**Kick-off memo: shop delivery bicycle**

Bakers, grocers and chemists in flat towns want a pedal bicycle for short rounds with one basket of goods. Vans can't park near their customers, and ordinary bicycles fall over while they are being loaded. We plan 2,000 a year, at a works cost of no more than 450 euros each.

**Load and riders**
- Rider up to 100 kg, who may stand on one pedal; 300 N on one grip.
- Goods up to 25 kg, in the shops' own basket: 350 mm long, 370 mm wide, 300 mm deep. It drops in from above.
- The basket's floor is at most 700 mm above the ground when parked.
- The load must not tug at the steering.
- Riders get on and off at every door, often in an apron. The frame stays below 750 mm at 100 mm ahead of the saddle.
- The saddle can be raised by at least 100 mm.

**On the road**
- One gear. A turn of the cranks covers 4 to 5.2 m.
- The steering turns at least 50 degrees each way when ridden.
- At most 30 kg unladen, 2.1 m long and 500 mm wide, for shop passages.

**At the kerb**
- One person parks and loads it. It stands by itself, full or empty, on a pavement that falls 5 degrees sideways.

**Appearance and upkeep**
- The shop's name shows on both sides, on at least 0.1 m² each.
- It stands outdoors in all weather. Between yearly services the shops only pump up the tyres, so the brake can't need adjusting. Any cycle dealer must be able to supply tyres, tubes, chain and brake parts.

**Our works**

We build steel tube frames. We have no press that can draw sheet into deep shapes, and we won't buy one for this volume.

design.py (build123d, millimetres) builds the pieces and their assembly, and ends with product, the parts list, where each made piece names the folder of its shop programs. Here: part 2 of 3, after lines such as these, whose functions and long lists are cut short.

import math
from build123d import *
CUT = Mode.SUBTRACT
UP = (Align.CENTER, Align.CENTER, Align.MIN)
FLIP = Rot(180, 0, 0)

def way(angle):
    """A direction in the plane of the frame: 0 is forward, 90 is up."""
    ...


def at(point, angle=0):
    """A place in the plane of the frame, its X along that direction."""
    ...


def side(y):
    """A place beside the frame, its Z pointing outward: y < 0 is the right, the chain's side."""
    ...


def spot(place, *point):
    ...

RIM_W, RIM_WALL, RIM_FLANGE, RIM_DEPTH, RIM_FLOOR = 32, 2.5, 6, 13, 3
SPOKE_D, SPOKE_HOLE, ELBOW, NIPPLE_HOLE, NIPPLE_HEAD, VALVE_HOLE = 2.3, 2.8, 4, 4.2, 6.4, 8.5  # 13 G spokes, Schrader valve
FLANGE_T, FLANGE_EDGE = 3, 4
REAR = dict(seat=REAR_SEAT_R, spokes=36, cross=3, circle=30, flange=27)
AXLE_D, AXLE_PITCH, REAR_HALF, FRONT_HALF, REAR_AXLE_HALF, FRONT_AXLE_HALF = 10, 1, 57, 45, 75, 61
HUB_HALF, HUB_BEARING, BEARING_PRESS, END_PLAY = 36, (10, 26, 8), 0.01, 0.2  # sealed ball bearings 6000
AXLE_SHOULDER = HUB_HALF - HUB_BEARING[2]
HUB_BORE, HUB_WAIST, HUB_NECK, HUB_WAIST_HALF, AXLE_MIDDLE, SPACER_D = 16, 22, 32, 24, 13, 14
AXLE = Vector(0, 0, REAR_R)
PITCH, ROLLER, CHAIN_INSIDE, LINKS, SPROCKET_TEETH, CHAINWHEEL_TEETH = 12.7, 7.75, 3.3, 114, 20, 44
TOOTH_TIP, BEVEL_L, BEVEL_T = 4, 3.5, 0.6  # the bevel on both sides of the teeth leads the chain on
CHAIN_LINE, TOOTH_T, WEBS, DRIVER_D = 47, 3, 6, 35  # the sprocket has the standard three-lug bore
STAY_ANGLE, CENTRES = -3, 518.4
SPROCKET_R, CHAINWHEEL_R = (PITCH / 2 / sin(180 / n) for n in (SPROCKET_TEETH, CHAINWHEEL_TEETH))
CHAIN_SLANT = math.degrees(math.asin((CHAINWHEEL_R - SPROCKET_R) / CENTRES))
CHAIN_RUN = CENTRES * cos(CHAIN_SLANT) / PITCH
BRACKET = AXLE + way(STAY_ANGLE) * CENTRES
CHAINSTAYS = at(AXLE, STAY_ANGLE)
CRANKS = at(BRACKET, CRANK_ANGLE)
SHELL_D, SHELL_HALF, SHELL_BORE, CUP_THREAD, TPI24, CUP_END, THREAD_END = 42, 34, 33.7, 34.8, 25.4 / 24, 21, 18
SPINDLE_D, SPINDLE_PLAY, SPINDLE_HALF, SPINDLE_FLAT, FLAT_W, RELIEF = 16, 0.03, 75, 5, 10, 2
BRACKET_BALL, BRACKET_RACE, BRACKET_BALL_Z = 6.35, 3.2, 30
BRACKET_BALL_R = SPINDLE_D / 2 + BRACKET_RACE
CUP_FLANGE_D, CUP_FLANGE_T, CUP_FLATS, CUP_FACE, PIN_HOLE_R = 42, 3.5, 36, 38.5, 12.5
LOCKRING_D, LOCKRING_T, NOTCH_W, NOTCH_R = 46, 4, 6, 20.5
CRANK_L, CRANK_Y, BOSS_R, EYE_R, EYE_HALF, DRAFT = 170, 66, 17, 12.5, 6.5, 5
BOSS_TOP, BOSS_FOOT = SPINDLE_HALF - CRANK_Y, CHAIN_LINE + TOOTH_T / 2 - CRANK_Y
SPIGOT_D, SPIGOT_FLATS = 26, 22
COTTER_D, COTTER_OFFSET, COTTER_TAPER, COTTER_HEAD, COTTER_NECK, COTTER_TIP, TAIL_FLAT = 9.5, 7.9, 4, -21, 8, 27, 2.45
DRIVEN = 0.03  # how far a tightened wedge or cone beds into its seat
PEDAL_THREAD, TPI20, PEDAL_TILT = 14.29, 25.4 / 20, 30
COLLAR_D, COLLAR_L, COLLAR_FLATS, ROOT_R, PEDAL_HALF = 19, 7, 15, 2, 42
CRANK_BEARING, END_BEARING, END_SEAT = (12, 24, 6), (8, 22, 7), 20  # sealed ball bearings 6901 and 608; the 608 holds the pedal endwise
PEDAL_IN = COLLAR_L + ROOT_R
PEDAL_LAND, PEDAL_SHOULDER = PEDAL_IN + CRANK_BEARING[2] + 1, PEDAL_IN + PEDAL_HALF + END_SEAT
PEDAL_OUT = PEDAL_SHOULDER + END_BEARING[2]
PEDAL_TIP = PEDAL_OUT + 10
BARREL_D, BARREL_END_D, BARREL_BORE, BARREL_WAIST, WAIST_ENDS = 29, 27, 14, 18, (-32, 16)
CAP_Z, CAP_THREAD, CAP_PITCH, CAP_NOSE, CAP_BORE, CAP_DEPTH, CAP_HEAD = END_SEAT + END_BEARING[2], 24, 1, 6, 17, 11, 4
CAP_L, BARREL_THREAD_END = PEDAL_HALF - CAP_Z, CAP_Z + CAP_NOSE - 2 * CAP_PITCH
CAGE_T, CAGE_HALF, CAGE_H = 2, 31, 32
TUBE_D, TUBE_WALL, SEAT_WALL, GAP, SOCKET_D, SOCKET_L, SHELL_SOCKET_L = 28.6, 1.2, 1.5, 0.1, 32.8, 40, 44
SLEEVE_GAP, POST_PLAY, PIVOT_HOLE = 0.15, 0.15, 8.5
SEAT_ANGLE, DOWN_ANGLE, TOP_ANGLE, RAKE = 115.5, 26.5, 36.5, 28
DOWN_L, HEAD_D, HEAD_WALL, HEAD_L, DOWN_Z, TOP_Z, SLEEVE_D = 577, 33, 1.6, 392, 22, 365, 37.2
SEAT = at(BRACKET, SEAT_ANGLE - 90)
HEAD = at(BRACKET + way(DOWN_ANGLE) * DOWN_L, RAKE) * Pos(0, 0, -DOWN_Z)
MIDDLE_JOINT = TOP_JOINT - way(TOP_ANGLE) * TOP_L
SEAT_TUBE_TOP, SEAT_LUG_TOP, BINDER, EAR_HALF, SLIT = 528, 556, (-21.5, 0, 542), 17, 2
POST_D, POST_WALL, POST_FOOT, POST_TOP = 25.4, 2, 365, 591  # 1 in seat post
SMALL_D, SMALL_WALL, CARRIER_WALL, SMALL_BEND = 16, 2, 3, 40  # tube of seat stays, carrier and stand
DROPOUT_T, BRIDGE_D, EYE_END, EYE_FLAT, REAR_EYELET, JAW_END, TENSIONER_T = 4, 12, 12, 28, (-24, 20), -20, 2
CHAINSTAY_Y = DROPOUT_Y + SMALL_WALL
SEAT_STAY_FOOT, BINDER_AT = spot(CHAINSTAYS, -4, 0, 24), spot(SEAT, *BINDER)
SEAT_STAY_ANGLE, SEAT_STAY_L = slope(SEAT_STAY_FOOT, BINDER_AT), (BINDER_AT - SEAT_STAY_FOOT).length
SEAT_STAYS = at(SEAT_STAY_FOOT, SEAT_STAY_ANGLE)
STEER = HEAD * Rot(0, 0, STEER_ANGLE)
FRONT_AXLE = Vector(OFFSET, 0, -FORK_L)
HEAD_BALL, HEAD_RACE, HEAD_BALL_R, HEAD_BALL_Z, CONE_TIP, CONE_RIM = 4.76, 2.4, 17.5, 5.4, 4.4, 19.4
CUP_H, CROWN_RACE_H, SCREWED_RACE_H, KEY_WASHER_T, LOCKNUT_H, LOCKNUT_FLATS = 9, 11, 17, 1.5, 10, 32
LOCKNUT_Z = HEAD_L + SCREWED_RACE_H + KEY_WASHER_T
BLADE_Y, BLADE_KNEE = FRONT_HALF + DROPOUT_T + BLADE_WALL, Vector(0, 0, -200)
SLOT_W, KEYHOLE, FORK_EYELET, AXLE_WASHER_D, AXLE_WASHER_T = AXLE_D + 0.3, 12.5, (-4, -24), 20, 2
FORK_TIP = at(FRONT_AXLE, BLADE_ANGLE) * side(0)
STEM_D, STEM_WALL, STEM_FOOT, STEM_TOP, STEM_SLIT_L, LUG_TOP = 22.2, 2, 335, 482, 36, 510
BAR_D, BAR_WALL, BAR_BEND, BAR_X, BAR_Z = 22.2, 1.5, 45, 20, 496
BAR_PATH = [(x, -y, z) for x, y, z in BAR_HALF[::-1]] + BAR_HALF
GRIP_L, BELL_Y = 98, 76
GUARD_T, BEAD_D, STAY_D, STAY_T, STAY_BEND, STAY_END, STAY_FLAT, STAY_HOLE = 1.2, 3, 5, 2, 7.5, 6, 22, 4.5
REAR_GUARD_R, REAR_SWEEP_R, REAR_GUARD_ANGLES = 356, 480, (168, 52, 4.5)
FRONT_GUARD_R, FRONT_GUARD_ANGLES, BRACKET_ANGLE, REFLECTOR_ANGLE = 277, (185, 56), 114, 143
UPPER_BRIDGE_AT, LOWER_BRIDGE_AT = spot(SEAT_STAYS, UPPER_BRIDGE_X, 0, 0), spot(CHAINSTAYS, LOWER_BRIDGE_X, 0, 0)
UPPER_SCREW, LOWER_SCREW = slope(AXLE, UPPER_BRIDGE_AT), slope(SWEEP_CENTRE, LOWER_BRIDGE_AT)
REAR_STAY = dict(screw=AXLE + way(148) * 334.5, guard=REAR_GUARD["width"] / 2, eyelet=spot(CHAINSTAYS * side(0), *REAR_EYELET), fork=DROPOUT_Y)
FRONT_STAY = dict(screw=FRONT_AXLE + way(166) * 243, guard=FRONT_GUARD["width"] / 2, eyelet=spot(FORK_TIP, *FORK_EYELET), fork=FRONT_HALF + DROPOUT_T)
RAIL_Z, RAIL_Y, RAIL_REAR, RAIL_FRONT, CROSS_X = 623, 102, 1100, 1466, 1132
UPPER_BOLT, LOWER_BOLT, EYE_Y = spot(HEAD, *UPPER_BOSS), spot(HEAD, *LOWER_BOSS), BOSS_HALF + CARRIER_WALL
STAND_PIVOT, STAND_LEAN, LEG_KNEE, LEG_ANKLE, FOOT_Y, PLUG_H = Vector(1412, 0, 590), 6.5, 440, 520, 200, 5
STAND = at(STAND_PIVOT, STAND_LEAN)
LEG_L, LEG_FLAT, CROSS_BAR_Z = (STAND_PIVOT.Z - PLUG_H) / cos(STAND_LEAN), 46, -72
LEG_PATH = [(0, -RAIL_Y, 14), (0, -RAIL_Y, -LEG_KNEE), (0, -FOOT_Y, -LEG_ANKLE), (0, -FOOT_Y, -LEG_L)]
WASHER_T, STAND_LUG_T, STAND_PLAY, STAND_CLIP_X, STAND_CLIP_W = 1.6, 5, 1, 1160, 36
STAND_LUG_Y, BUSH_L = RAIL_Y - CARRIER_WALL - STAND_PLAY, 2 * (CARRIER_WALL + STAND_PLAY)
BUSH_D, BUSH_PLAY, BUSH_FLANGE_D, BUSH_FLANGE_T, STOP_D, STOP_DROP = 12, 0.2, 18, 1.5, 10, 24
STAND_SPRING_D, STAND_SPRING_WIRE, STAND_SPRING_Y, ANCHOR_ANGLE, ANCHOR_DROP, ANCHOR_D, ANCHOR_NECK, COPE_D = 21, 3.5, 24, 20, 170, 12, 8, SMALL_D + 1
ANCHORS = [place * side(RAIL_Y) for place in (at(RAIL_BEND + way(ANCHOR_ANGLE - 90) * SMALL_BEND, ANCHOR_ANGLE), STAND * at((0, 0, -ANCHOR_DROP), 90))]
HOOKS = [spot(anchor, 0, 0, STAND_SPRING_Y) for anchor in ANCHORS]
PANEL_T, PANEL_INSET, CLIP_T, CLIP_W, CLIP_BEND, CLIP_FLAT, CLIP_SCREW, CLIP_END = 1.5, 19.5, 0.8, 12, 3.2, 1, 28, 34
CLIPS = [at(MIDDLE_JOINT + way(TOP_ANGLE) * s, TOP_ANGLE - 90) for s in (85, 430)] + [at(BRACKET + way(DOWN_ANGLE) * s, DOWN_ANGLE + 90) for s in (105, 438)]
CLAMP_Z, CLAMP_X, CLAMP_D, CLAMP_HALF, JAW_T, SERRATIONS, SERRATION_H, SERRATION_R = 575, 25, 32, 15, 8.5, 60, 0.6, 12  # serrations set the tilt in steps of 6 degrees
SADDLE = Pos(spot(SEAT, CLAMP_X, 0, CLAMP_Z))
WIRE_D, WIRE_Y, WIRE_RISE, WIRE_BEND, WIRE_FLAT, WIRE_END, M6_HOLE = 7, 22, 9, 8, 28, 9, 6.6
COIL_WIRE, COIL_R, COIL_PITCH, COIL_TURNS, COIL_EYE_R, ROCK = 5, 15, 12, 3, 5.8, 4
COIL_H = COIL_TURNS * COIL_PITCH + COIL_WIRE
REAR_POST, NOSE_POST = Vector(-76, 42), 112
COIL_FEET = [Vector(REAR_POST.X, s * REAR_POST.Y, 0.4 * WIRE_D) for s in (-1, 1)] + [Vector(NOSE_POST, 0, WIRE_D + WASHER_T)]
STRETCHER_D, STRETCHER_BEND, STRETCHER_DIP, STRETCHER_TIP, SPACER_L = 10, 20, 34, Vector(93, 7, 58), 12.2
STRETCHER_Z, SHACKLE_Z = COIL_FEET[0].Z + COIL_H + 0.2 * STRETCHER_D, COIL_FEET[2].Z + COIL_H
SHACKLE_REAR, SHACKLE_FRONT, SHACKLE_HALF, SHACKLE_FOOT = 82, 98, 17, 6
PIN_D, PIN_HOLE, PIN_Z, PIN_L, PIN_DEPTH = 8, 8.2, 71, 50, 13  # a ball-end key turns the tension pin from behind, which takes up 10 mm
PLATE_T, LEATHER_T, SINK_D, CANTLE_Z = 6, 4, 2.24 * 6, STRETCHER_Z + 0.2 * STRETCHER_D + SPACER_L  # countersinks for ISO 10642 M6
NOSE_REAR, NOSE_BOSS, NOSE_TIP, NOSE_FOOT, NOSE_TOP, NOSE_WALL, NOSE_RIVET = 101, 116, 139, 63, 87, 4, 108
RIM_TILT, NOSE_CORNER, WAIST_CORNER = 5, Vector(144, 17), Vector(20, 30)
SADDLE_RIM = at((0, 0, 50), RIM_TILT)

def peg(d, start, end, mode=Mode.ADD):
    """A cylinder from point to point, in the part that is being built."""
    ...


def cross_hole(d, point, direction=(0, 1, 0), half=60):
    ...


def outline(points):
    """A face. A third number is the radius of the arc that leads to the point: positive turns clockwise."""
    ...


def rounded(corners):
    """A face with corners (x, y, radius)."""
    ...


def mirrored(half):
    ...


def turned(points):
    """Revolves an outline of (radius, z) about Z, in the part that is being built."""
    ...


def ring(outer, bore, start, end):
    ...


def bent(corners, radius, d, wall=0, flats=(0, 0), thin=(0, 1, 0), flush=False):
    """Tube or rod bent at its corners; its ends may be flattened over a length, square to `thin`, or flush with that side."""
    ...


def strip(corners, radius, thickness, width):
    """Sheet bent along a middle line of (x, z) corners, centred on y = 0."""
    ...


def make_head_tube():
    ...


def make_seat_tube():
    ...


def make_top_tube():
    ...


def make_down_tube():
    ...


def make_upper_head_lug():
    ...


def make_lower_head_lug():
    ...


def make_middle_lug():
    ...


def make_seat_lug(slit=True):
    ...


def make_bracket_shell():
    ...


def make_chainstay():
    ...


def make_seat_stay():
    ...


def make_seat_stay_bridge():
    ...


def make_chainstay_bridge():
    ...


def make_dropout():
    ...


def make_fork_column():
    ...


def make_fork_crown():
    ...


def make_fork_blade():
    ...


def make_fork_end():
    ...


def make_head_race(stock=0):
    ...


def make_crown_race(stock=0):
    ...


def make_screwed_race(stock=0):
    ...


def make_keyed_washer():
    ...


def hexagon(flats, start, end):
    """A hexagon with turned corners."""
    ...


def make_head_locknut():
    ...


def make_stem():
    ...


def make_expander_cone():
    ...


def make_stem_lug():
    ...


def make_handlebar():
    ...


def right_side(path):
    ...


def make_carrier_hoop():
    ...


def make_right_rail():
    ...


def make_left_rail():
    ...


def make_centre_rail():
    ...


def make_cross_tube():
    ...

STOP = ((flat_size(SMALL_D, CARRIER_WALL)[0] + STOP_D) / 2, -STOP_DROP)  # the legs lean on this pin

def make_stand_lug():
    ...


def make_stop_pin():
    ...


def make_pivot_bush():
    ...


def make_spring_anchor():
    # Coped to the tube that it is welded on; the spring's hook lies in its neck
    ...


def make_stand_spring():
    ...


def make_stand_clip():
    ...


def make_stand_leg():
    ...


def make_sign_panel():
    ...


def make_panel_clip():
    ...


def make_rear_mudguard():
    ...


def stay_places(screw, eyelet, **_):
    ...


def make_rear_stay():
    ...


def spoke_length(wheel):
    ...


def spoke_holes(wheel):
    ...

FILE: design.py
def make_front_axle(stock=0):
    r = AXLE_D / 2
    with BuildPart() as part:
        turned([(0, 0), (AXLE_MIDDLE / 2, 0), (AXLE_MIDDLE / 2, AXLE_SHOULDER), (r + stock, AXLE_SHOULDER), (r + stock, HUB_HALF), (r, HUB_HALF + 0.5),
                (r, FRONT_AXLE_HALF - 0.8), (r - 0.8, FRONT_AXLE_HALF), (0, FRONT_AXLE_HALF)])
        mirror(about=Plane.XY)
    return part.part


def make_hub_spacer():
    return ring(SPACER_D, AXLE_D + 0.2, 0, FRONT_HALF - 5 - HUB_HALF)


# Drive
def toothed(teeth):
    """A sprocket's outline, with a roller's seat on X."""
    seat, chord, tip = ROLLER / 2 + 0.1, PITCH / 2 / math.tan(math.pi / teeth), TOOTH_TIP
    flank = PITCH - seat
    root, land = PITCH / 2 - seat, math.sqrt(flank**2 - tip**2) - PITCH / 2
    points = []
    for k in range(teeth):
        for x, y, *arc in (chord, -root, seat), (chord + tip, -land, -flank), (chord + tip, land), (chord, root, -flank):
            p = Vector(x, y).rotate(Axis.Z, (k + 0.5) * 360 / teeth)
            points.append((p.X, p.Y, *arc))
    return outline(points)


def bevelled_disc(teeth):
    tip, half = PITCH / 2 / math.tan(math.pi / teeth) + TOOTH_TIP + 0.2, TOOTH_T / 2
    with BuildPart() as part:
        turned([(0, -half), (tip - BEVEL_L, -half), (tip, BEVEL_T - half), (tip, half - BEVEL_T), (tip - BEVEL_L, half), (0, half)])
    return part.part


def make_chainwheel(bevel=True):
    with BuildPart() as part:
        with BuildSketch(mode=Mode.PRIVATE) as windows:
            for radius, mode in (71, Mode.ADD), (54, CUT), (46, Mode.ADD), (24, CUT):
                Circle(radius, mode=mode)
            with PolarLocations(40, WEBS):
                Rectangle(80, 12, mode=CUT)
            fillet(windows.vertices(), 3)
        with BuildSketch(mode=Mode.PRIVATE) as bore:
            Circle((SPIGOT_D + GAP) / 2)
            Rectangle(40, SPIGOT_FLATS + GAP, mode=Mode.INTERSECT)
        with BuildSketch():
            add(toothed(CHAINWHEEL_TEETH))
            add([windows.sketch, bore.sketch], mode=CUT)
        extrude(amount=TOOTH_T / 2, both=True)
        if bevel:
            add(bevelled_disc(CHAINWHEEL_TEETH), mode=Mode.INTERSECT)
    return part.part


def make_sprocket(bevel=True):
    with BuildPart() as part:
        with BuildSketch():
            add(toothed(SPROCKET_TEETH))
            Circle(DRIVER_D / 2 + 0.1, mode=CUT)
            with PolarLocations(DRIVER_D / 2 + 0.5, 3):
                Circle(2.9)
        extrude(amount=TOOTH_T / 2, both=True)
        if bevel:
            add(bevelled_disc(SPROCKET_TEETH), mode=Mode.INTERSECT)
    return part.part


def make_spindle(stock=0):
    r, track = (SPINDLE_D - SPINDLE_PLAY) / 2 + stock, BRACKET_RACE + SPINDLE_PLAY / 2 - stock
    with BuildPart() as part:
        turned([(0, 0), (BRACKET_BALL_R, 0), (BRACKET_BALL_R, BRACKET_BALL_Z - track), (r, BRACKET_BALL_Z, track), (r, SPINDLE_HALF - 1 - stock), (r - 1 - stock, SPINDLE_HALF), (0, SPINDLE_HALF)])
        mirror(about=Plane.XY)
        with Locations((-SPINDLE_FLAT - 5, 0, CRANK_Y), (SPINDLE_FLAT + 5, 0, -CRANK_Y)):
            Box(10, 20, FLAT_W, mode=CUT)
    return part.part


def cup_track(face, stock):
    """The inside of a bracket cup, from its outer face to its mouth, and the lead of its thread."""
    track = BRACKET_RACE - stock
    bore, wall, floor = SPINDLE_D / 2 + 0.3, BRACKET_BALL_R + track, BRACKET_BALL_Z + track
    return [(bore, face), (bore, floor), (BRACKET_BALL_R, floor), (wall, BRACKET_BALL_Z, track), (wall, CUP_END), (CUP_THREAD / 2 - 0.8, CUP_END), (CUP_THREAD / 2, CUP_END + 0.8)]


def make_fixed_cup(stock=0):
    r, face = CUP_THREAD / 2, SHELL_HALF + CUP_FLANGE_T
    with BuildPart() as part:
        turned(cup_track(face, stock) + [(r, SHELL_HALF - RELIEF), (r - 0.8, SHELL_HALF - RELIEF), (r - 0.8, SHELL_HALF), (CUP_FLANGE_D / 2, SHELL_HALF), (CUP_FLANGE_D / 2, face)])
        Box(50, CUP_FLATS, 100, mode=Mode.INTERSECT)
    return part.part


def make_adjustable_cup(stock=0):
    with BuildPart() as part:
        turned(cup_track(CUP_FACE, stock) + [(CUP_THREAD / 2, CUP_FACE)])
        for x in -PIN_HOLE_R, PIN_HOLE_R:
            peg(3, (x, 0, CUP_FACE - 2.5), (x, 0, CUP_FACE), CUT)  # for a pin spanner
    return part.part


def make_lockring():
    with BuildPart() as part:
        with BuildSketch():
            Circle(LOCKRING_D / 2)
            Circle(CUP_THREAD / 2, mode=CUT)
            with PolarLocations(NOTCH_R + NOTCH_W / 2, 3):
                Circle(NOTCH_W / 2, mode=CUT)  # for a hook spanner
        extrude(amount=LOCKRING_T)
    return part.part


def crank_forging(stock=0):
    """Parted on z = 0; the arm runs along X."""
    with BuildPart() as part:
        for x, radius, heights in (0, BOSS_R, (BOSS_TOP, BOSS_FOOT - TOOTH_T - stock)), (CRANK_L, EYE_R, (EYE_HALF + stock, -EYE_HALF)):
            with BuildPart(mode=Mode.PRIVATE) as boss:
                top, foot = ((radius - abs(z) * math.tan(math.radians(DRAFT)), z) for z in heights)
                turned([(0, foot[1]), foot, (radius, 0), top, (0, top[1])])
            with Locations((x, 0, 0)):
                add(boss.part)
        for x, width, thickness in (8, 20, 13), (CRANK_L - 4, 13, 11):
            with BuildSketch(Plane.YZ.offset(x)):
                Ellipse(width / 2, thickness / 2)
        loft()
        with BuildSketch(Plane.XY):
            with Locations((-COTTER_OFFSET, 0)):
                SlotOverall(40, 16, rotation=90)
            split(bisect_by=Plane.YZ.offset(-COTTER_OFFSET))
        revolve(axis=Axis((-COTTER_OFFSET, 0, 0), (0, 1, 0)))
    return part.part


def crank(hand):
    """hand is 1 for the right crank and -1 for the left: the cotters go in from opposite sides."""
    with BuildPart() as part:
        add(crank_forging())
        split(bisect_by=Plane.XZ.offset(-hand * BOSS_R), keep=Keep.TOP if hand > 0 else Keep.BOTTOM)
        if hand > 0:
            add(ring(2 * BOSS_R, SPIGOT_D, BOSS_FOOT - TOOTH_T, BOSS_FOOT), mode=CUT)
            with Locations([(0, y * (SPIGOT_FLATS / 2 + 5), BOSS_FOOT - TOOTH_T) for y in (-1, 1)]):
                Box(30, 10, TOOTH_T, align=UP, mode=CUT)
        cross_hole(SPINDLE_D, (0, 0, 0), (0, 0, 1))
        cross_hole(PEDAL_THREAD, (CRANK_L, 0, 0), (0, 0, 1))
        cross_hole(COTTER_D, (-COTTER_OFFSET, 0, 0))
    return part.part


def make_right_crank():
    return crank(1)


def make_left_crank():
    return crank(-1)


def make_cotter():
    r = COTTER_D / 2 - 0.03
    with BuildPart() as part:
        turned([(0, COTTER_HEAD), (r - 0.8, COTTER_HEAD), (r, COTTER_HEAD + 0.8), (r, COTTER_NECK), (3, COTTER_NECK), (3, COTTER_TIP - 0.7), (2.3, COTTER_TIP), (0, COTTER_TIP)])
        with Locations(Pos(COTTER_OFFSET, 0, 0) * Rot(0, -COTTER_TAPER, 0) * Pos(5 - SPINDLE_FLAT + DRIVEN, 0, COTTER_NECK - 19)):
            Box(10, 20, 40, mode=CUT)
        with Locations((TAIL_FLAT + 5, 0, COTTER_NECK)):
            Box(10, 20, COTTER_TIP, align=UP, mode=CUT)  # the flat runs on over the thread's crests, which then pass the spindle
    return part.part

def make_pedal_spindle(stock=0):
    r, root, journal, tip = PEDAL_THREAD / 2, CRANK_BEARING[0] / 2, END_BEARING[0] / 2, 1 - 2 * EYE_HALF
    collar, end = COLLAR_L + stock, PEDAL_OUT - END_PLAY
    with BuildPart() as part:
        turned([(0, tip), (r - 1, tip), (r, tip + 1), (r, -RELIEF), (r - 1, -RELIEF), (r - 1, 0), (COLLAR_D / 2, 0), (COLLAR_D / 2, collar), (root + ROOT_R, collar),
                (root + stock, PEDAL_IN, ROOT_R - stock), (root + stock, PEDAL_LAND - 0.5), (root, PEDAL_LAND), (journal + 1.2, PEDAL_SHOULDER),
                (journal + stock, PEDAL_SHOULDER), (journal + stock, end - 0.5 - stock), (journal - 0.3, end),
                (2.3, end), (2.3, end + RELIEF), (3, end + RELIEF), (3, PEDAL_TIP - 0.7), (2.3, PEDAL_TIP), (0, PEDAL_TIP)])
        Box(30, COLLAR_FLATS, 300, mode=Mode.INTERSECT)
    return part.part


def make_pedal_barrel(stock=0):
    half, end, bore, waist, outer = PEDAL_HALF, BARREL_END_D / 2, BARREL_BORE / 2, BARREL_WAIST / 2, BARREL_D / 2
    near, far = ((bearing[1] - BEARING_PRESS) / 2 - stock for bearing in (CRANK_BEARING, END_BEARING))
    floor, core = CRANK_BEARING[2] - half, (CAP_THREAD - CAP_PITCH) / 2
    thread = core if stock else CAP_THREAD / 2
    with BuildPart() as part:
        turned([(end, -half), (end, CAGE_T - half), (outer, CAGE_T - half), (outer, WAIST_ENDS[0]), (waist, WAIST_ENDS[0]), (waist, WAIST_ENDS[1]), (outer, WAIST_ENDS[1]),
                (outer, half - CAGE_T), (end, half - CAGE_T), (end, half), (far, half), (far, END_SEAT), (bore, END_SEAT),
                (bore, floor + 1), (near - 2, floor + 1), (near - 2, floor), (near, floor), (near, stock + 0.3 - half), (near + stock + 0.3, -half)])
        peg(2 * core, (0, 0, CAP_Z + 1), (0, 0, half), CUT)
        peg(2 * thread, (0, 0, BARREL_THREAD_END), (0, 0, half), CUT)
    return part.part


def make_pedal_cap():
    # Keeps the dust out, and clamps the end bearing's outer ring
    r, bore, nose, head = CAP_THREAD / 2, CAP_BORE / 2, END_BEARING[1] / 2 - 0.3, COLLAR_D / 2
    with BuildPart() as part:
        turned([(bore, 0), (nose, 0), (nose, CAP_NOSE - 1), (r, CAP_NOSE), (r, CAP_L), (head, CAP_L), (head, CAP_L + CAP_HEAD - 1), (head - 1, CAP_L + CAP_HEAD),
                (0, CAP_L + CAP_HEAD), (0, CAP_DEPTH + bore * math.tan(math.radians(20))), (bore, CAP_DEPTH)])
        with Locations([(0, y * (COLLAR_FLATS / 2 + 5), CAP_L) for y in (-1, 1)]):
            Box(30, 10, CAP_HEAD, align=UP, mode=CUT)
    return part.part


CAGE_PATH = [(CAGE_T - CAGE_HALF, CAGE_T / 2 - PEDAL_HALF), (CAGE_HALF - CAGE_T / 2, CAGE_T / 2 - PEDAL_HALF), (CAGE_HALF - CAGE_T / 2, PEDAL_HALF)]


def cage_cutouts():
    """The windows and the grip notches of a side plate, about its middle."""
    with BuildSketch() as sketch:
        with GridLocations(36, 0, 2, 1):
            SlotOverall(28, 16)
        with GridLocations(9, CAGE_H + 2, 7, 2):
            Circle(3)
    return sketch.sketch


def make_pedal_cage():
    with BuildPart() as part:
        add(strip(CAGE_PATH, CAGE_T, CAGE_T, CAGE_H))
        cross_hole(BARREL_END_D + GAP, (0, 0, 0), (0, 0, 1))
        extrude(Plane((CAGE_HALF, 0, 0), x_dir=(0, 0, 1), z_dir=(-1, 0, 0)) * cage_cutouts(), amount=CAGE_T, dir=(-1, 0, 0), mode=CUT)
    return part.part


# Saddle
def make_seat_post():
    with BuildPart() as part:
        add(ring(POST_D, POST_D - 2 * POST_WALL, POST_FOOT, POST_TOP))
        chamfer(part.edges().filter_by(GeomType.CIRCLE).group_by(SortBy.RADIUS)[-1], 0.5)
    return part.part


def serrations(z, outer):
    """A ring of radial ribs that stand on that height."""
    with BuildPart() as part:
        with BuildSketch(Plane.YZ.offset(SERRATION_R)):
            Polygon((-SERRATION_H, z), (SERRATION_H, z), (0, z + SERRATION_H), align=None)
        rib = extrude(amount=outer - SERRATION_R, mode=Mode.PRIVATE)
        with PolarLocations(0, SERRATIONS):
            add(rib)
    return part.part


def make_saddle_clamp(slit=True):
    with BuildPart() as part:
        peg(POST_D + 8, (0, 0, -13), (0, 0, 13))
        peg(CLAMP_D, (CLAMP_X, -CLAMP_HALF, 0), (CLAMP_X, CLAMP_HALF, 0))
        peg(20, (CLAMP_X, 0, 0), (CLAMP_X + CLAMP_D / 2 + 0.5, 0, 0))
        with Locations([at((CLAMP_X, 0, 0), 90 - SEAT_ANGLE) * side(y) for y in (-CLAMP_HALF, CLAMP_HALF)]):
            add(serrations(0, CLAMP_D / 2 - 0.5))
        cross_hole(POST_D + POST_PLAY, (0, 0, 0), (0, 0, 1))
        if slit:
            Box(50, SLIT, 50, align=(Align.MIN, Align.CENTER, Align.CENTER), mode=CUT)
        cross_hole(PIVOT_HOLE, (CLAMP_X, 0, 0))
    return part.part


def rail_cheek(start, end):
    """A disc on the clamp's bolt, grooved for both rails, which lie in z = 0."""
    with BuildPart() as part:
        add(ring(CLAMP_D, PIVOT_HOLE, start, end))
        for y in -WIRE_RISE, WIRE_RISE:
            cross_hole(WIRE_D, (0, y, 0), (1, 0, 0))
    return part.part


def make_saddle_swivel():
    with BuildPart() as part:
        add(rail_cheek(CLAMP_HALF - WIRE_Y, -1))
        add(serrations(CLAMP_HALF - WIRE_Y, CLAMP_D / 2 + 0.5), mode=CUT)
    return part.part


def make_saddle_jaw():
    return rail_cheek(1, JAW_T)


# The upper rail and the lower one, its twin turned over, meet at the coils and stand apart at the clamp: a truss
WIRE_KNEE, WIRE_LOW, WIRE_HIGH = Vector(-18, WIRE_Y), Vector(0, 0, WIRE_D / 2), Vector(0, 0, WIRE_RISE)
WIRE_RUN = (WIRE_KNEE - REAR_POST).normalized()
WIRE_SIDE = [REAR_POST - WIRE_RUN * WIRE_END + WIRE_LOW, REAR_POST + WIRE_RUN * 32 + WIRE_LOW, WIRE_KNEE - WIRE_RUN * 13 + WIRE_HIGH, WIRE_KNEE + WIRE_HIGH,
             Vector(18, WIRE_Y) + WIRE_HIGH, Vector(NOSE_POST - 22, WIRE_BEND) + WIRE_LOW, Vector(NOSE_POST + WIRE_BEND, WIRE_BEND) + WIRE_LOW]
WIRE_PATH = right_side(WIRE_SIDE) + WIRE_SIDE[::-1]


def make_saddle_rail():
    with BuildPart() as part:
        add(bent(WIRE_PATH, WIRE_BEND, WIRE_D, 0, (WIRE_FLAT, WIRE_FLAT), (0, 0, -1), flush=True))
        for foot in COIL_FEET[:2]:
            cross_hole(M6_HOLE, foot, (0, 0, 1))
    return part.part


def make_saddle_spring():
    """Each end winds in to an eye for its bolt."""
    z = COIL_WIRE / 2
    with BuildLine() as end:
        spiral = JernArc((COIL_R, 0, z), (0, -1, 0), (COIL_R + COIL_EYE_R) / 2, -180)
        JernArc(spiral @ 1, spiral % 1, COIL_EYE_R, -180)
    turns = [Pos(0, 0, z + k * COIL_PITCH) * Helix(COIL_PITCH, COIL_PITCH, COIL_R).edge() for k in range(COIL_TURNS)]
    with BuildPart() as part:
        for edge in [*end.edges(), *turns, *(Pos(0, 0, COIL_H) * FLIP * edge for edge in end.edges())]:
            with BuildSketch(Plane(edge @ 0, z_dir=((edge % 0).X, (edge % 0).Y, 0))):
                Circle(COIL_WIRE / 2)
            sweep(path=edge, is_frenet=True)
    return part.part


# Two stretchers take the leather's pull from the cantle to the shackle, and dip under the rider
STRETCHER_RUN = Vector(STRETCHER_TIP.X, STRETCHER_TIP.Y) - REAR_POST
STRETCHER_L = STRETCHER_RUN.length
STRETCHER_PATH = [(-WIRE_END, 0, STRETCHER_Z), (34, 0, STRETCHER_Z), (88, 0, STRETCHER_DIP), (STRETCHER_L - 26, 0, STRETCHER_TIP.Z), (STRETCHER_L, 0, STRETCHER_TIP.Z)]
STRETCHERS = [Location(Plane((REAR_POST.X, s * REAR_POST.Y), x_dir=(STRETCHER_RUN.X, s * STRETCHER_RUN.Y), z_dir=(0, 0, 1))) for s in (-1, 1)]


def make_saddle_stretcher():
    with BuildPart() as part:
        add(bent(STRETCHER_PATH, STRETCHER_BEND, STRETCHER_D, 0, (WIRE_FLAT, 0), (0, 0, 1)))
        cross_hole(M6_HOLE, (0, 0, 0), (0, 0, 1))
    return part.part


def make_nose_shackle(holes=True):
    with BuildPart() as part:
        with BuildSketch(Plane.YZ.offset(SHACKLE_REAR)):
            add(rounded([(-SHACKLE_HALF, SHACKLE_Z, 2), (SHACKLE_HALF, SHACKLE_Z, 2), (SHACKLE_HALF, PIN_Z - 9, 6), (6, PIN_Z + 8, 6), (-6, PIN_Z + 8, 6), (-SHACKLE_HALF, PIN_Z - 9, 6)]))
        extrude(amount=SHACKLE_FRONT - SHACKLE_REAR, dir=(1, 0, 0))
        with BuildSketch(Plane.XY.offset(SHACKLE_Z)):
            add(rounded(mirrored([(SHACKLE_FRONT, 11, 0), (NOSE_POST + 11, 11, 8)])))
        extrude(amount=SHACKLE_FOOT, dir=(0, 0, 1))
        if holes:
            cross_hole(PIN_D, (SHACKLE_REAR, 0, PIN_Z), (1, 0, 0))
            cross_hole(M6_HOLE, (NOSE_POST, 0, SHACKLE_Z), (0, 0, 1))
            for place in STRETCHERS:
                peg(STRETCHER_D + GAP, *(spot(place, *point) for point in STRETCHER_PATH[-2:]), CUT)
    return part.part


def make_cantle_spacer():
    return ring(16, M6_HOLE, 0, SPACER_L)


def flank_rivet(s):
    a, b = (spot(SADDLE_RIM, corner.X, s * corner.Y) for corner in (WAIST_CORNER, NOSE_CORNER))
    flank = Plane(a, z_dir=(spot(SADDLE_RIM, 0, 0, 1) - SADDLE_RIM.position).cross(b - a) * s)
    return Location(Plane(Axis((NOSE_RIVET, 0, PIN_Z), (0, 1, 0)).intersect(flank), z_dir=flank.z_dir))


CANTLE_SCREWS = [Pos(foot.X, foot.Y, CANTLE_Z + PLATE_T) for foot in COIL_FEET[:2]]
# Each rivet's place lies between the steel and the leather
CANTLE_RIVETS = [Pos(x, s * y, CANTLE_Z + PLATE_T) for x, y in ((-92, 11), (-89, 33), (-74, 59)) for s in (-1, 1)]
NOSE_RIVETS = [Pos(NOSE_RIVET, 0, NOSE_TOP), flank_rivet(-1), flank_rivet(1)]


def rivet_holes(places):
    for place in places:
        peg(4.1, spot(place, 0, 0, -PLATE_T), spot(place, 0, 0, LEATHER_T + 1), CUT)


def make_saddle_frame(holes=True):
    """The cantle plate, which spreads the back edge of the leather."""
    with BuildPart() as part:
        with BuildSketch(Plane.XY.offset(CANTLE_Z)):
            add(rounded(mirrored([(-81, 16, 30), (-66, 36, 20), (-62, 69, 6), (-84, 65, 20), (-100, 25, 60)])))
        extrude(amount=PLATE_T, dir=(0, 0, 1))
        if holes:
            rivet_holes(CANTLE_RIVETS)
            with Locations(CANTLE_SCREWS):
                CounterSinkHole(M6_HOLE / 2, SINK_D / 2, counter_sink_angle=90)
    return part.part


def saddle_form(skin, foot=0):
    """The shape that the leather is pressed over, grown by skin; foot carries it on below the leather's edge."""
    rear, nose = CANTLE_Z + PLATE_T + skin, NOSE_TOP + skin
    with BuildPart() as part:
        with BuildSketch(Plane(SADDLE_RIM).offset(-foot)):
            add(rounded(mirrored([(NOSE_CORNER.X, NOSE_CORNER.Y, 15), (WAIST_CORNER.X, WAIST_CORNER.Y, 100), (-46, 96, 32), (-102, 72, 36), (-111, 0, 200)])))
            if skin:
                offset(amount=skin)
        extrude(amount=100)
        with BuildSketch(Plane.XZ):
            with BuildLine():
                Spline((-58, rear), (-5, rear), (NOSE_REAR - 2, nose), tangents=((1, 0), (1, 0)))
                Polyline((NOSE_REAR - 2, nose), (200, nose), (200, 0), (-200, 0), (-200, rear), (-58, rear))
            make_face()
        extrude(amount=150, both=True, mode=Mode.INTERSECT)
        fillet([edge for edge in part.edges() if all(Plane(SADDLE_RIM).to_local_coords(edge @ end).Z > 1 for end in (0, 1)) and edge.bounding_box().size.X > 0.1], 10 + skin)
    return part.part


def make_nose_piece(holes=True):
    with BuildPart() as part:
        add(saddle_form(0))
        add(split(saddle_form(-NOSE_WALL, 1), Plane.YZ.offset(NOSE_TIP - 2 * NOSE_WALL), Keep.BOTTOM, mode=Mode.PRIVATE), mode=CUT)
        peg(15, (NOSE_BOSS, 0, PIN_Z), (NOSE_TIP, 0, PIN_Z))
        with Locations((NOSE_REAR, 0, NOSE_FOOT)):
            Box(NOSE_TIP - NOSE_REAR, 60, 40, align=(Align.MIN, Align.CENTER, Align.MIN), mode=Mode.INTERSECT)
        if holes:
            peg(PIN_HOLE, (NOSE_BOSS, 0, PIN_Z), (NOSE_BOSS + PIN_DEPTH, 0, PIN_Z), CUT)  # the tension pin's tip turns on its floor
            rivet_holes(NOSE_RIVETS)
    return part.part


def make_saddle_top():
    with BuildPart() as part:
        add(saddle_form(LEATHER_T))
        add(saddle_form(0, 1), mode=CUT)
        rivet_holes(CANTLE_RIVETS + NOSE_RIVETS)
    return part.part


# Bought parts
HEX = {4: (7, 2.8, 3.2, 5), 5: (8, 3.5, 4.7, 6.2), 6: (10, 4, 5.2, 7), 8: (13, 5.3, 6.8, 9.2), 10: (16, 6.4, 8.4, 0)}  # flats, head, nut, lock nut


def make_bolt(d, length):
    with BuildPart() as part:
        add(hexagon(HEX[d][0], 0, HEX[d][1]))
        peg(d, (0, 0, 0), (0, 0, -length))
    return part.part


def make_screw(d, length):
    r, height = {4: (4, 3.1), 5: (4.75, 3.7)}[d]
    with BuildPart() as part:
        turned([(0, -length), (d / 2, -length), (d / 2, 0), (r, 0), (r, 0.45 * height), (0.6 * r, height, -d), (0, height)])
        with Locations((0, 0, height)):
            for angle in 0, 90:
                Box(0.9 * d, 0.2 * d, 0.8 * d, rotation=(0, 0, angle), mode=CUT)
    return part.part


def make_countersunk(d, length):
    r = 1.12 * d
    with BuildPart() as part:
        turned([(0, -length), (d / 2, -length), (d / 2, d / 2 - r), (r, 0), (0, 0)])
        with BuildSketch():
            RegularPolygon(d / 3, 6, major_radius=False)
        extrude(amount=-0.4 * d, mode=CUT)
    return part.part


def make_nut(d, kind="plain"):
    flats, head, height, locking = HEX[d]
    with BuildPart() as part:
        add(hexagon(flats, 0, d / 2 if kind == "thin" else height))
        if kind == "lock":
            turned([(0, height), (0.47 * flats, height), (0.4 * flats, locking), (0, locking)])
        peg(d, (0, 0, 0), (0, 0, 1.35 * d), CUT)
    return part.part


def make_set_screw(d, length):
    with BuildPart() as part:
        peg(d, (0, 0, 0), (0, 0, -length))
        with BuildSketch():
            RegularPolygon(d / 4, 6, major_radius=False)
        extrude(amount=-0.6 * d, mode=CUT)
    return part.part


def make_rivet(grip):
    with BuildPart() as part:
        turned([(0, -grip - 2.4), (3.5, -grip, -3.75), (2, -grip), (2, 0), (3.5, 0), (0, 2.4, -3.75)])
    return part.part


def make_bearing(bore, outer, width):
    """Its inner and outer ring."""
    middle = bore + 0.32 * (outer - bore)
    return [chamfer(part.edges().filter_by(GeomType.CIRCLE), 0.3) for part in (ring(middle, bore, 0, width), ring(outer, middle + 0.1, 0, width))]


def make_ball_ring(ball, radius, count):
    with BuildPart() as part:
        add(ring(2 * radius + 1, 2 * radius - 1, -0.5, 0.5))
        with PolarLocations(radius, count):
            Sphere(ball / 2, rotation=(0, 0, 180))
    return part.part


def make_spoke(wheel):
    head = -FLANGE_T / 2 - 0.2
    with BuildPart() as part:
        add(bent([(0, 0, head), (0, 0, ELBOW), (spoke_length(wheel), 0, 0)], 1.6, SPOKE_D))
        turned([(0, head - 1.1), (1.6, head - 1.1), (2, head), (0, head)])
    return part.part


def make_nipple():
    with BuildPart() as part:
        turned([(SPOKE_D / 2, -13), (2, -13), (2, 2 - NIPPLE_HEAD / 2), (NIPPLE_HEAD / 2, 0), (2.4, 1.4), (SPOKE_D / 2, 1.4)])
        with Locations((2.7, 0, -11), (-2.7, 0, -11)):
            Box(2, 4, 6, mode=CUT)
    return part.part


def tyre_arc(outer, seat, skin):
    """Middle and radius of the tyre's section, which springs from the rim's flanges."""
    height, half = outer - seat - RIM_FLANGE, RIM_W / 2 - RIM_WALL
    radius = (height**2 + half**2) / 2 / height
    return outer - radius, radius - skin


def make_tyre(outer, seat, blocks):
    half = RIM_W / 2 - RIM_WALL
    with BuildPart() as part:
        with BuildSketch(Plane.XZ):
            for skin, mode in (0, Mode.ADD), (3.5, CUT):
                middle, radius = tyre_arc(outer, seat, skin)
                with Locations((middle, 0)):
                    Circle(radius, mode=mode)
                with Locations((seat, 0)):
                    Rectangle(9, 2 * half - 1.7 * skin, align=(Align.MIN, Align.CENTER), mode=mode)
            with Locations([(outer - 0.5 - abs(z) / 6, z) for z in (-10, -4, 4, 10)]):
                Rectangle(3, 1.6, mode=CUT)
        revolve(axis=Axis.Z)
        if blocks:
            with Locations([Rot(0, 0, 360 * k / blocks) * Pos(outer - 4, 0, s * 16.5) * Rot(0, -s * 42, 0) for k in range(blocks) for s in (-1, 1)]):
                Box(7, 3.5, 12, mode=CUT)
    return part.part


def make_rim_tape(seat):
    # Covers the nipples' heads
    r = seat - RIM_DEPTH + RIM_FLOOR + 1.5
    with BuildPart() as part:
        add(ring(2 * r + 2, 2 * r, -6, 6))
        cross_hole(VALVE_HOLE, (r, 0, 0), (1, 0, 0), 5)
    return part.part


def make_inner_tube(outer, seat):
    middle, radius = tyre_arc(outer, seat, 3.5)
    with BuildPart() as part:
        Torus(middle, radius)
        peg(8, (middle - radius + 0.8, 0, 0), (seat - 42, 0, 0))
        Torus(middle, radius - 1, mode=CUT)
    return part.part


ARM_HOLE, ARM_T, ARM_CLIP_FLAT, ARM_CLIP_W = (105, -CLIP_SCREW), 2.5, 17, 16


def make_coaster_axle():
    """Axle, cones, locknuts and reaction arm; +Z is the chain's side."""
    with BuildPart() as part:
        add(strip([(-25, -48), (56, -48), (84, -CHAINSTAY_Y), (120, -CHAINSTAY_Y)], 3, ARM_T, 100))
        extrude(rounded([(-20, 20, 18), (-20, -20, 18), (40, ARM_HOLE[1] - 9, 30), (114, ARM_HOLE[1] - 9, 8), (114, ARM_HOLE[1] + 9, 8), (50, ARM_HOLE[1] + 9, 20), (16, 20, 18)]),
                amount=80, both=True, mode=Mode.INTERSECT)
        cross_hole(5.5, (*ARM_HOLE, -CHAINSTAY_Y), (0, 0, 1), 10)
        peg(44, (0, 0, -48), (0, 0, -36.1))
        peg(AXLE_D, (0, 0, -REAR_AXLE_HALF), (0, 0, REAR_AXLE_HALF))
        peg(20, (0, 0, -REAR_HALF), (0, 0, -48))
        peg(20, (0, 0, 52.1), (0, 0, REAR_HALF))
    return part.part


def make_coaster_shell():
    rim_r, inner, outer = REAR["circle"] + FLANGE_EDGE, REAR["flange"] - FLANGE_T / 2, REAR["flange"] + FLANGE_T / 2
    seat, r = CHAIN_LINE - TOOTH_T / 2, DRIVER_D / 2
    with BuildPart() as part:
        turned([(5.05, -36), (23, -36), (23, -outer), (rim_r, -outer), (rim_r, -inner), (21, -inner), (21, inner), (rim_r, inner), (rim_r, outer), (23, outer),
                (23, seat), (r, seat), (r, seat + TOOTH_T), (r - 1, seat + TOOTH_T), (r - 1, seat + TOOTH_T + 2), (r, seat + TOOTH_T + 2), (r, 52), (5.05, 52)])
        spoke_holes(REAR)
        with Locations((0, 0, seat)), PolarLocations(r + 0.5, 3):
            Cylinder(3, 10, align=UP, mode=CUT)
    return part.part

def chain_links():
    """Where each link lies, clockwise from the top of the sprocket."""
    wrap, pins = CHAINWHEEL_TEETH * (0.5 + CHAIN_SLANT / 180), []
    for s in range(LINKS):
        if s < CHAIN_RUN:
            pins.append(Vector(s * PITCH, SPROCKET_R).rotate(Axis.Z, CHAIN_SLANT))
        elif s < CHAIN_RUN + wrap:
            pins.append(Vector(CENTRES, 0) + Vector(0, CHAINWHEEL_R).rotate(Axis.Z, CHAIN_SLANT - (s - CHAIN_RUN) * 360 / CHAINWHEEL_TEETH))
        elif s < 2 * CHAIN_RUN + wrap:
            pins.append(Vector((2 * CHAIN_RUN + wrap - s) * PITCH, -SPROCKET_R).rotate(Axis.Z, -CHAIN_SLANT))
        else:
            pins.append(Vector(0, SPROCKET_R).rotate(Axis.Z, CHAIN_SLANT + (LINKS - s) * 360 / SPROCKET_TEETH))
    return [Location((p + q) / 2, (0, 0, math.degrees(math.atan2(q.Y - p.Y, q.X - p.X)))) for p, q in zip(pins, pins[1:] + pins[:1])]


def chain_link(outer):
    plate = 1
    inside = CHAIN_INSIDE / 2 + (plate + 0.1) * outer
    with BuildPart() as link:
        with BuildSketch(Plane.XY.offset(inside), Plane.XY.offset(-inside - plate)):
            SlotCenterToCenter(PITCH, 9.6)
            with Locations((0, 8.5), (0, -8.5)):
                Circle(5, mode=CUT)
        extrude(amount=plate)
        with Locations((-PITCH / 2, 0), (PITCH / 2, 0)):
            Cylinder(1.8, 8.6) if outer else Cylinder(ROLLER / 2, 2 * inside)
            if not outer:
                Cylinder(1.84, 10, mode=CUT)
    return link.solid()


def make_chain():
    links = chain_link(False), chain_link(True)
    return Part(Compound([links[k % 2].moved(place) for k, place in enumerate(chain_links())]).wrapped)


def make_snap_ring():
    with BuildPart() as part:
        add(ring(DRIVER_D + 2, DRIVER_D - 2, 0, 2))
        peg(5, (0, 0, 1), (-DRIVER_D, 0, 1), CUT)
    return part.part


def make_chain_tensioner():
    """An eye for the axle, whose stud a nut draws back through a cap on the dropout's end; +Z points outward."""
    nut = Pos(JAW_END - 3, 0, -1) * Rot(0, -90, 0) * hexagon(HEX[5][0], 0, HEX[5][2])
    with BuildPart() as part:
        add(ring(AXLE_WASHER_D, AXLE_D + 0.4, 0, TENSIONER_T))
        peg(5, (-7, 0, -1), (JAW_END - 18, 0, -1))
        with Locations((JAW_END, 0, -1)):
            Box(3, 17, 9, align=(Align.MAX, Align.CENTER, Align.CENTER))
        add(nut)
    return part.part


def make_grip():
    with BuildPart() as part:
        turned([(0, -3), (10, -3), (14, 1, -4), (14, GRIP_L), (0, GRIP_L)])
        with Locations([(3, 0, z) for z in range(8, GRIP_L, 20)]):
            Torus(10, 4)
        peg(0.97 * BAR_D, (0, 0, 0), (0, 0, GRIP_L), CUT)
    return part.part


def make_bell():
    with BuildPart() as part:
        turned([(0, 13), (22, 13), (25, 18), (26, 18), (26, 22), (3, 38, -28), (3, 40), (0, 40)])
        peg(BAR_D + 5, (0, -7, 0), (0, 7, 0))
        peg(5, (-12, 12, 16), (-24, 30, 14))
        peg(13, (-24, 30, 11), (-24, 30, 17))
        with Locations((0, 0, -17)):
            Box(9, 14, 10)
        cross_hole(BAR_D, (0, 0, 0))
    return part.part


LENS = Pos(0, 0, 20) * Rot(0, -17, 0)


def make_reflector():
    with BuildPart() as part:
        with Locations(LENS):
            Cone(15, 20, 12, align=(Align.CENTER, Align.CENTER, Align.MAX))
        peg(18, (0, 0, 0), (0, 0, 14))
        peg(5, (0, 0, 0), (0, 0, -8))
    return part.part


def make_reflector_lens():
    with BuildPart() as part:
        turned([(0, 0), (17, 0), (17, 1.5), (0, 3.5, -75)])
    return part.part


def make_foot_plug():
    with BuildPart() as part:
        turned([(0, -PLUG_H), (3, -PLUG_H), (8, 0, -5), (SMALL_D / 2 - CARRIER_WALL + 0.2, 0), (SMALL_D / 2 - CARRIER_WALL + 0.2, 12), (0, 12)])
    return part.part


def make_post_cap():
    # Keeps the rain out of the frame
    spigot = POST_D / 2 - POST_WALL + 0.3
    with BuildPart() as part:
        turned([(0, -8), (spigot, -8), (spigot, 0), (POST_D / 2 - 0.2, 0), (POST_D / 2 - 1, 2), (0, 2)])
    return part.part


if __name__ == "__main__":
    def copies(piece, places):
        return [place * piece for place in places]

    def both(place, y):
        return [place * side(-y), place * side(y)]

    def radial(point, angle, distance):
        """Z points along that angle."""
        return at(point + way(angle) * distance, angle - 90)

    ACROSS = Rot(0, 0, 90) * Rot(90, 0, 0)
    HEAD_TOP = Pos(0, 0, HEAD_L)
    ARMS = [CRANKS * side(-CRANK_Y), CRANKS * Rot(0, 180, 0) * side(CRANK_Y)]
    COTTERS = [arm * Pos(-COTTER_OFFSET, 0, 0) * Rot(-90 * hand, 0, 0) for arm, hand in zip(ARMS, (1, -1))]
    EYES = [arm * Pos(CRANK_L, 0, EYE_HALF) for arm in ARMS]
    PEDALS = [at(eye.position, PEDAL_TILT) * Rot(90 * hand, 0, 0) * Pos(0, 0, PEDAL_IN + PEDAL_HALF) for eye, hand in zip(EYES, (1, -1))]
    CRANK_BEARINGS, END_BEARINGS = ([pedal * Pos(0, 0, z) for pedal in PEDALS] for z in (-PEDAL_HALF, END_SEAT))
    FORK_END = STEER * Pos(FRONT_AXLE)
    HUB_BEARINGS = both(FORK_END, AXLE_SHOULDER)
    AXLE_SEATS = both(Pos(AXLE), REAR_STAY["fork"] + TENSIONER_T) + both(FORK_END, FRONT_STAY["fork"])
    BOLTED = [(Pos(UPPER_BOLT), EYE_Y + CARRIER_WALL), (Pos(LOWER_BOLT), EYE_Y + CARRIER_WALL), (SADDLE, WIRE_Y + JAW_T), (Pos(BINDER_AT), EAR_HALF + 2 * SMALL_WALL)]
    CLIP_SCREWS = [place * Pos(CLIP_SCREW, 0, 0) for place in CLIPS]
    ARM_CLIP = CHAINSTAYS * Pos(ARM_HOLE[0], CHAINSTAY_Y, 0) * Rot(0, 90, 0)
    BRIDGES = [(UPPER_BRIDGE_AT, UPPER_SCREW), (LOWER_BRIDGE_AT, LOWER_SCREW)]
    STAY_SCREWS = both(Pos(REAR_STAY["screw"]), REAR_STAY["guard"]) + both(STEER * Pos(FRONT_STAY["screw"]), FRONT_STAY["guard"])
    EYELETS = both(Pos(REAR_STAY["eyelet"]), REAR_STAY["fork"]) + both(STEER * Pos(FRONT_STAY["eyelet"]), FRONT_STAY["fork"])
    REFLECTOR = radial(AXLE, REFLECTOR_ANGLE, REAR_GUARD_R)
    STAND_CLIP = Pos(STAND_CLIP_X, RAIL_Y, RAIL_Z)
    COILS = [SADDLE * Pos(foot) * Rot(0, 0, turn) for foot, turn in zip(COIL_FEET, (-90, 90, 0))]
    COIL_EYES = [coil * end * Pos(0, 0, COIL_WIRE) for end in (Pos(), Pos(0, 0, COIL_H) * FLIP) for coil in COILS]
    UNDER_RAIL = [SADDLE * Pos(foot.X, foot.Y, -z) * FLIP for foot, z in zip(COIL_FEET, (COIL_FEET[0].Z, COIL_FEET[0].Z, WIRE_D))]
    TENSION = SADDLE * Pos(NOSE_BOSS + PIN_DEPTH - PIN_L, 0, PIN_Z) * Rot(0, -90, 0)
    REAR_RIVETS, FRONT_RIVETS = ([SADDLE * place * Pos(0, 0, LEATHER_T) for place in places] for places in (CANTLE_RIVETS, NOSE_RIVETS))
    STAND_SPRING = Location(Plane(HOOKS[0], z_dir=HOOKS[1] - HOOKS[0])) * Pos(0, 0, ANCHOR_D / 2)
    GRIPS = [STEER * Location(Plane(BAR_PATH[end], x_dir=(Vector(BAR_PATH[inner]) - Vector(BAR_PATH[end])).cross(Vector(0, 1, 0)), z_dir=Vector(BAR_PATH[inner]) - Vector(BAR_PATH[end]))) for end, inner in ((0, 1), (-1, -2))]
    LEGS = [STAND, STAND * Rot(0, 0, 180)]
    lock_nut_4, lock_nut_5, lock_nut_6, lock_nut_8 = (make_nut(d, "lock") for d in (4, 5, 6, 8))
    hub_inner, hub_outer = make_bearing(*HUB_BEARING)
    pedal_inner, pedal_outer = make_bearing(*CRANK_BEARING)
    end_inner, end_outer = make_bearing(*END_BEARING)
    nipple, washer_6, large_washer = make_nipple(), ring(12, 6.4, 0, WASHER_T), ring(18, 6.4, 0, WASHER_T)

    assembly = Compound(children=[
        at(BRACKET, STAY_ANGLE) * make_bracket_shell(),  # Bracket shell-1
        SEAT * make_seat_tube(),  # Seat tube-1
        at(BRACKET, DOWN_ANGLE) * make_down_tube(),  # Down tube-1
        at(MIDDLE_JOINT, TOP_ANGLE) * make_top_tube(),  # Top tube-1
        HEAD * make_head_tube(),  # Head tube-1
        HEAD * make_upper_head_lug(),  # Upper head lug-1
        HEAD * make_lower_head_lug(),  # Lower head lug-1
        at(MIDDLE_JOINT, SEAT_ANGLE - 90) * make_middle_lug(),  # Middle lug-1
        SEAT * make_seat_lug(),  # Seat lug-1
        *copies(make_chainstay(), [CHAINSTAYS, CHAINSTAYS * FLIP]),  # Chainstay
        *copies(make_seat_stay(), [SEAT_STAYS, SEAT_STAYS * FLIP]),  # Seat stay
        at(UPPER_BRIDGE_AT, SEAT_STAY_ANGLE) * ACROSS * make_seat_stay_bridge(),  # Seat stay bridge-1
        at(LOWER_BRIDGE_AT, STAY_ANGLE) * ACROSS * make_chainstay_bridge(),  # Chainstay bridge-1
        *copies(make_dropout(), [CHAINSTAYS * Pos(0, s * (REAR_HALF + DROPOUT_T / 2), 0) * side(0) for s in (-1, 1)]),  # Dropout
        *copies(make_head_race(), [HEAD * FLIP, HEAD * HEAD_TOP]),  # Head race
        *copies(make_ball_ring(HEAD_BALL, HEAD_BALL_R, 16), [HEAD * Pos(0, 0, z) for z in (-HEAD_BALL_Z, HEAD_L + HEAD_BALL_Z)]),  # Head ball ring
        STEER * make_fork_column(),  # Fork column-1
        STEER * make_fork_crown(),  # Fork crown-1
        *copies(make_fork_blade(), [STEER * Pos(0, y, 0) for y in (-BLADE_Y, BLADE_Y)]),  # Fork blade
        *copies(make_fork_end(), [STEER * FORK_TIP * Pos(0, 0, s * (FRONT_HALF + DROPOUT_T / 2)) for s in (1, -1)]),  # Fork end
        STEER * FLIP * make_crown_race(),  # Crown race-1
        STEER * HEAD_TOP * make_screwed_race(),  # Screwed race-1
        STEER * Pos(0, 0, HEAD_L + SCREWED_RACE_H) * make_keyed_washer(),  # Keyed washer-1
        STEER * Pos(0, 0, LOCKNUT_Z) * make_head_locknut(),  # Head locknut-1
        STEER * make_stem(),  # Stem-1
        STEER * make_stem_lug(),  # Stem lug-1
        STEER * Pos(0, 0, STEM_FOOT) * make_expander_cone(),  # Expander cone-1
        STEER * Pos(0, 0, LUG_TOP) * make_bolt(8, 180),  # Draw bolt-1
        STEER * make_handlebar(),  # Handlebar-1
        *copies(make_grip(), GRIPS),  # Grip
        STEER * at((BAR_X, BELL_Y, BAR_Z), 10) * make_bell(),  # Bell-1
        make_carrier_hoop(),  # Carrier hoop-1
        make_right_rail(),  # Right rail-1
        make_left_rail(),  # Left rail-1
        make_centre_rail(),  # Centre rail-1
        *copies(make_cross_tube(), [Pos(CROSS_X, 0, RAIL_Z) * ACROSS, STAND * at((0, 0, CROSS_BAR_Z), 90) * ACROSS]),  # Cross tube
        *copies(make_stand_lug(), [STAND * Pos(0, s * (STAND_LUG_Y - STAND_LUG_T / 2), 0) * side(0) for s in (-1, 1)]),  # Stand lug
        *copies(make_stop_pin(), both(STAND * Pos(STOP[0], 0, STOP[1]), STAND_LUG_Y)),  # Stop pin
        *copies(make_stand_leg(), LEGS),  # Stand leg
        *copies(make_foot_plug(), [leg * Pos(LEG_PATH[-1]) for leg in LEGS]),  # Foot plug
        *copies(make_pivot_bush(), both(STAND, STAND_LUG_Y)),  # Pivot bush
        *copies(make_bolt(8, 25), both(STAND, STAND_LUG_Y + BUSH_L + BUSH_FLANGE_T)),  # Pivot bolt
        *copies(lock_nut_8, [place * FLIP for place in both(STAND, STAND_LUG_Y - STAND_LUG_T)]),  # Pivot nut
        *copies(make_spring_anchor(), ANCHORS),  # Spring anchor
        STAND_SPRING * make_stand_spring(),  # Stand spring-1
        STAND_CLIP * Rot(0, 0, 90) * make_stand_clip(),  # Stand clip-1
        STAND_CLIP * side(SMALL_D / 2 + CLIP_T) * make_screw(4, 25),  # Stand clip screw-1
        STAND_CLIP * side(-SMALL_D / 2 - CLIP_T) * lock_nut_4,  # Stand clip nut-1
        *copies(make_bolt(8, 75), [place * side(-y) for place, y in BOLTED[:3]]),  # Long bolt
        Pos(BINDER_AT) * side(-BOLTED[3][1]) * make_bolt(8, 55),  # Binder bolt-1
        *copies(ring(16, 8.4, 0, WASHER_T), [place * side(y) for place, y in BOLTED]),  # Washer
        *copies(lock_nut_8, [place * side(y + WASHER_T) for place, y in BOLTED]),  # Lock nut
        side(0) * make_sign_panel(),  # Sign panel-1
        *copies(make_panel_clip(), CLIPS),  # Panel clip
        *copies(make_screw(5, 12), [place * side(-PANEL_T / 2 - CLIP_T) for place in CLIP_SCREWS]),  # Panel screw
        *copies(lock_nut_5, [place * side(PANEL_T / 2 + CLIP_T) for place in CLIP_SCREWS]),  # Panel nut
        make_rear_mudguard(),  # Rear mudguard-1
        *copies(make_rear_stay(), stay_places(**REAR_STAY)),  # Rear stay
        *copies(make_screw(5, 20), [radial(point, angle + 180, BRIDGE_D / 2 + GUARD_T) for point, angle in BRIDGES]),  # Bridge screw
        *copies(lock_nut_5, [radial(point, angle, BRIDGE_D / 2) for point, angle in BRIDGES]),  # Bridge nut
        REFLECTOR * make_reflector(),  # Reflector-1

        REFLECTOR * LENS * make_reflector_lens(),  # Reflector lens-1
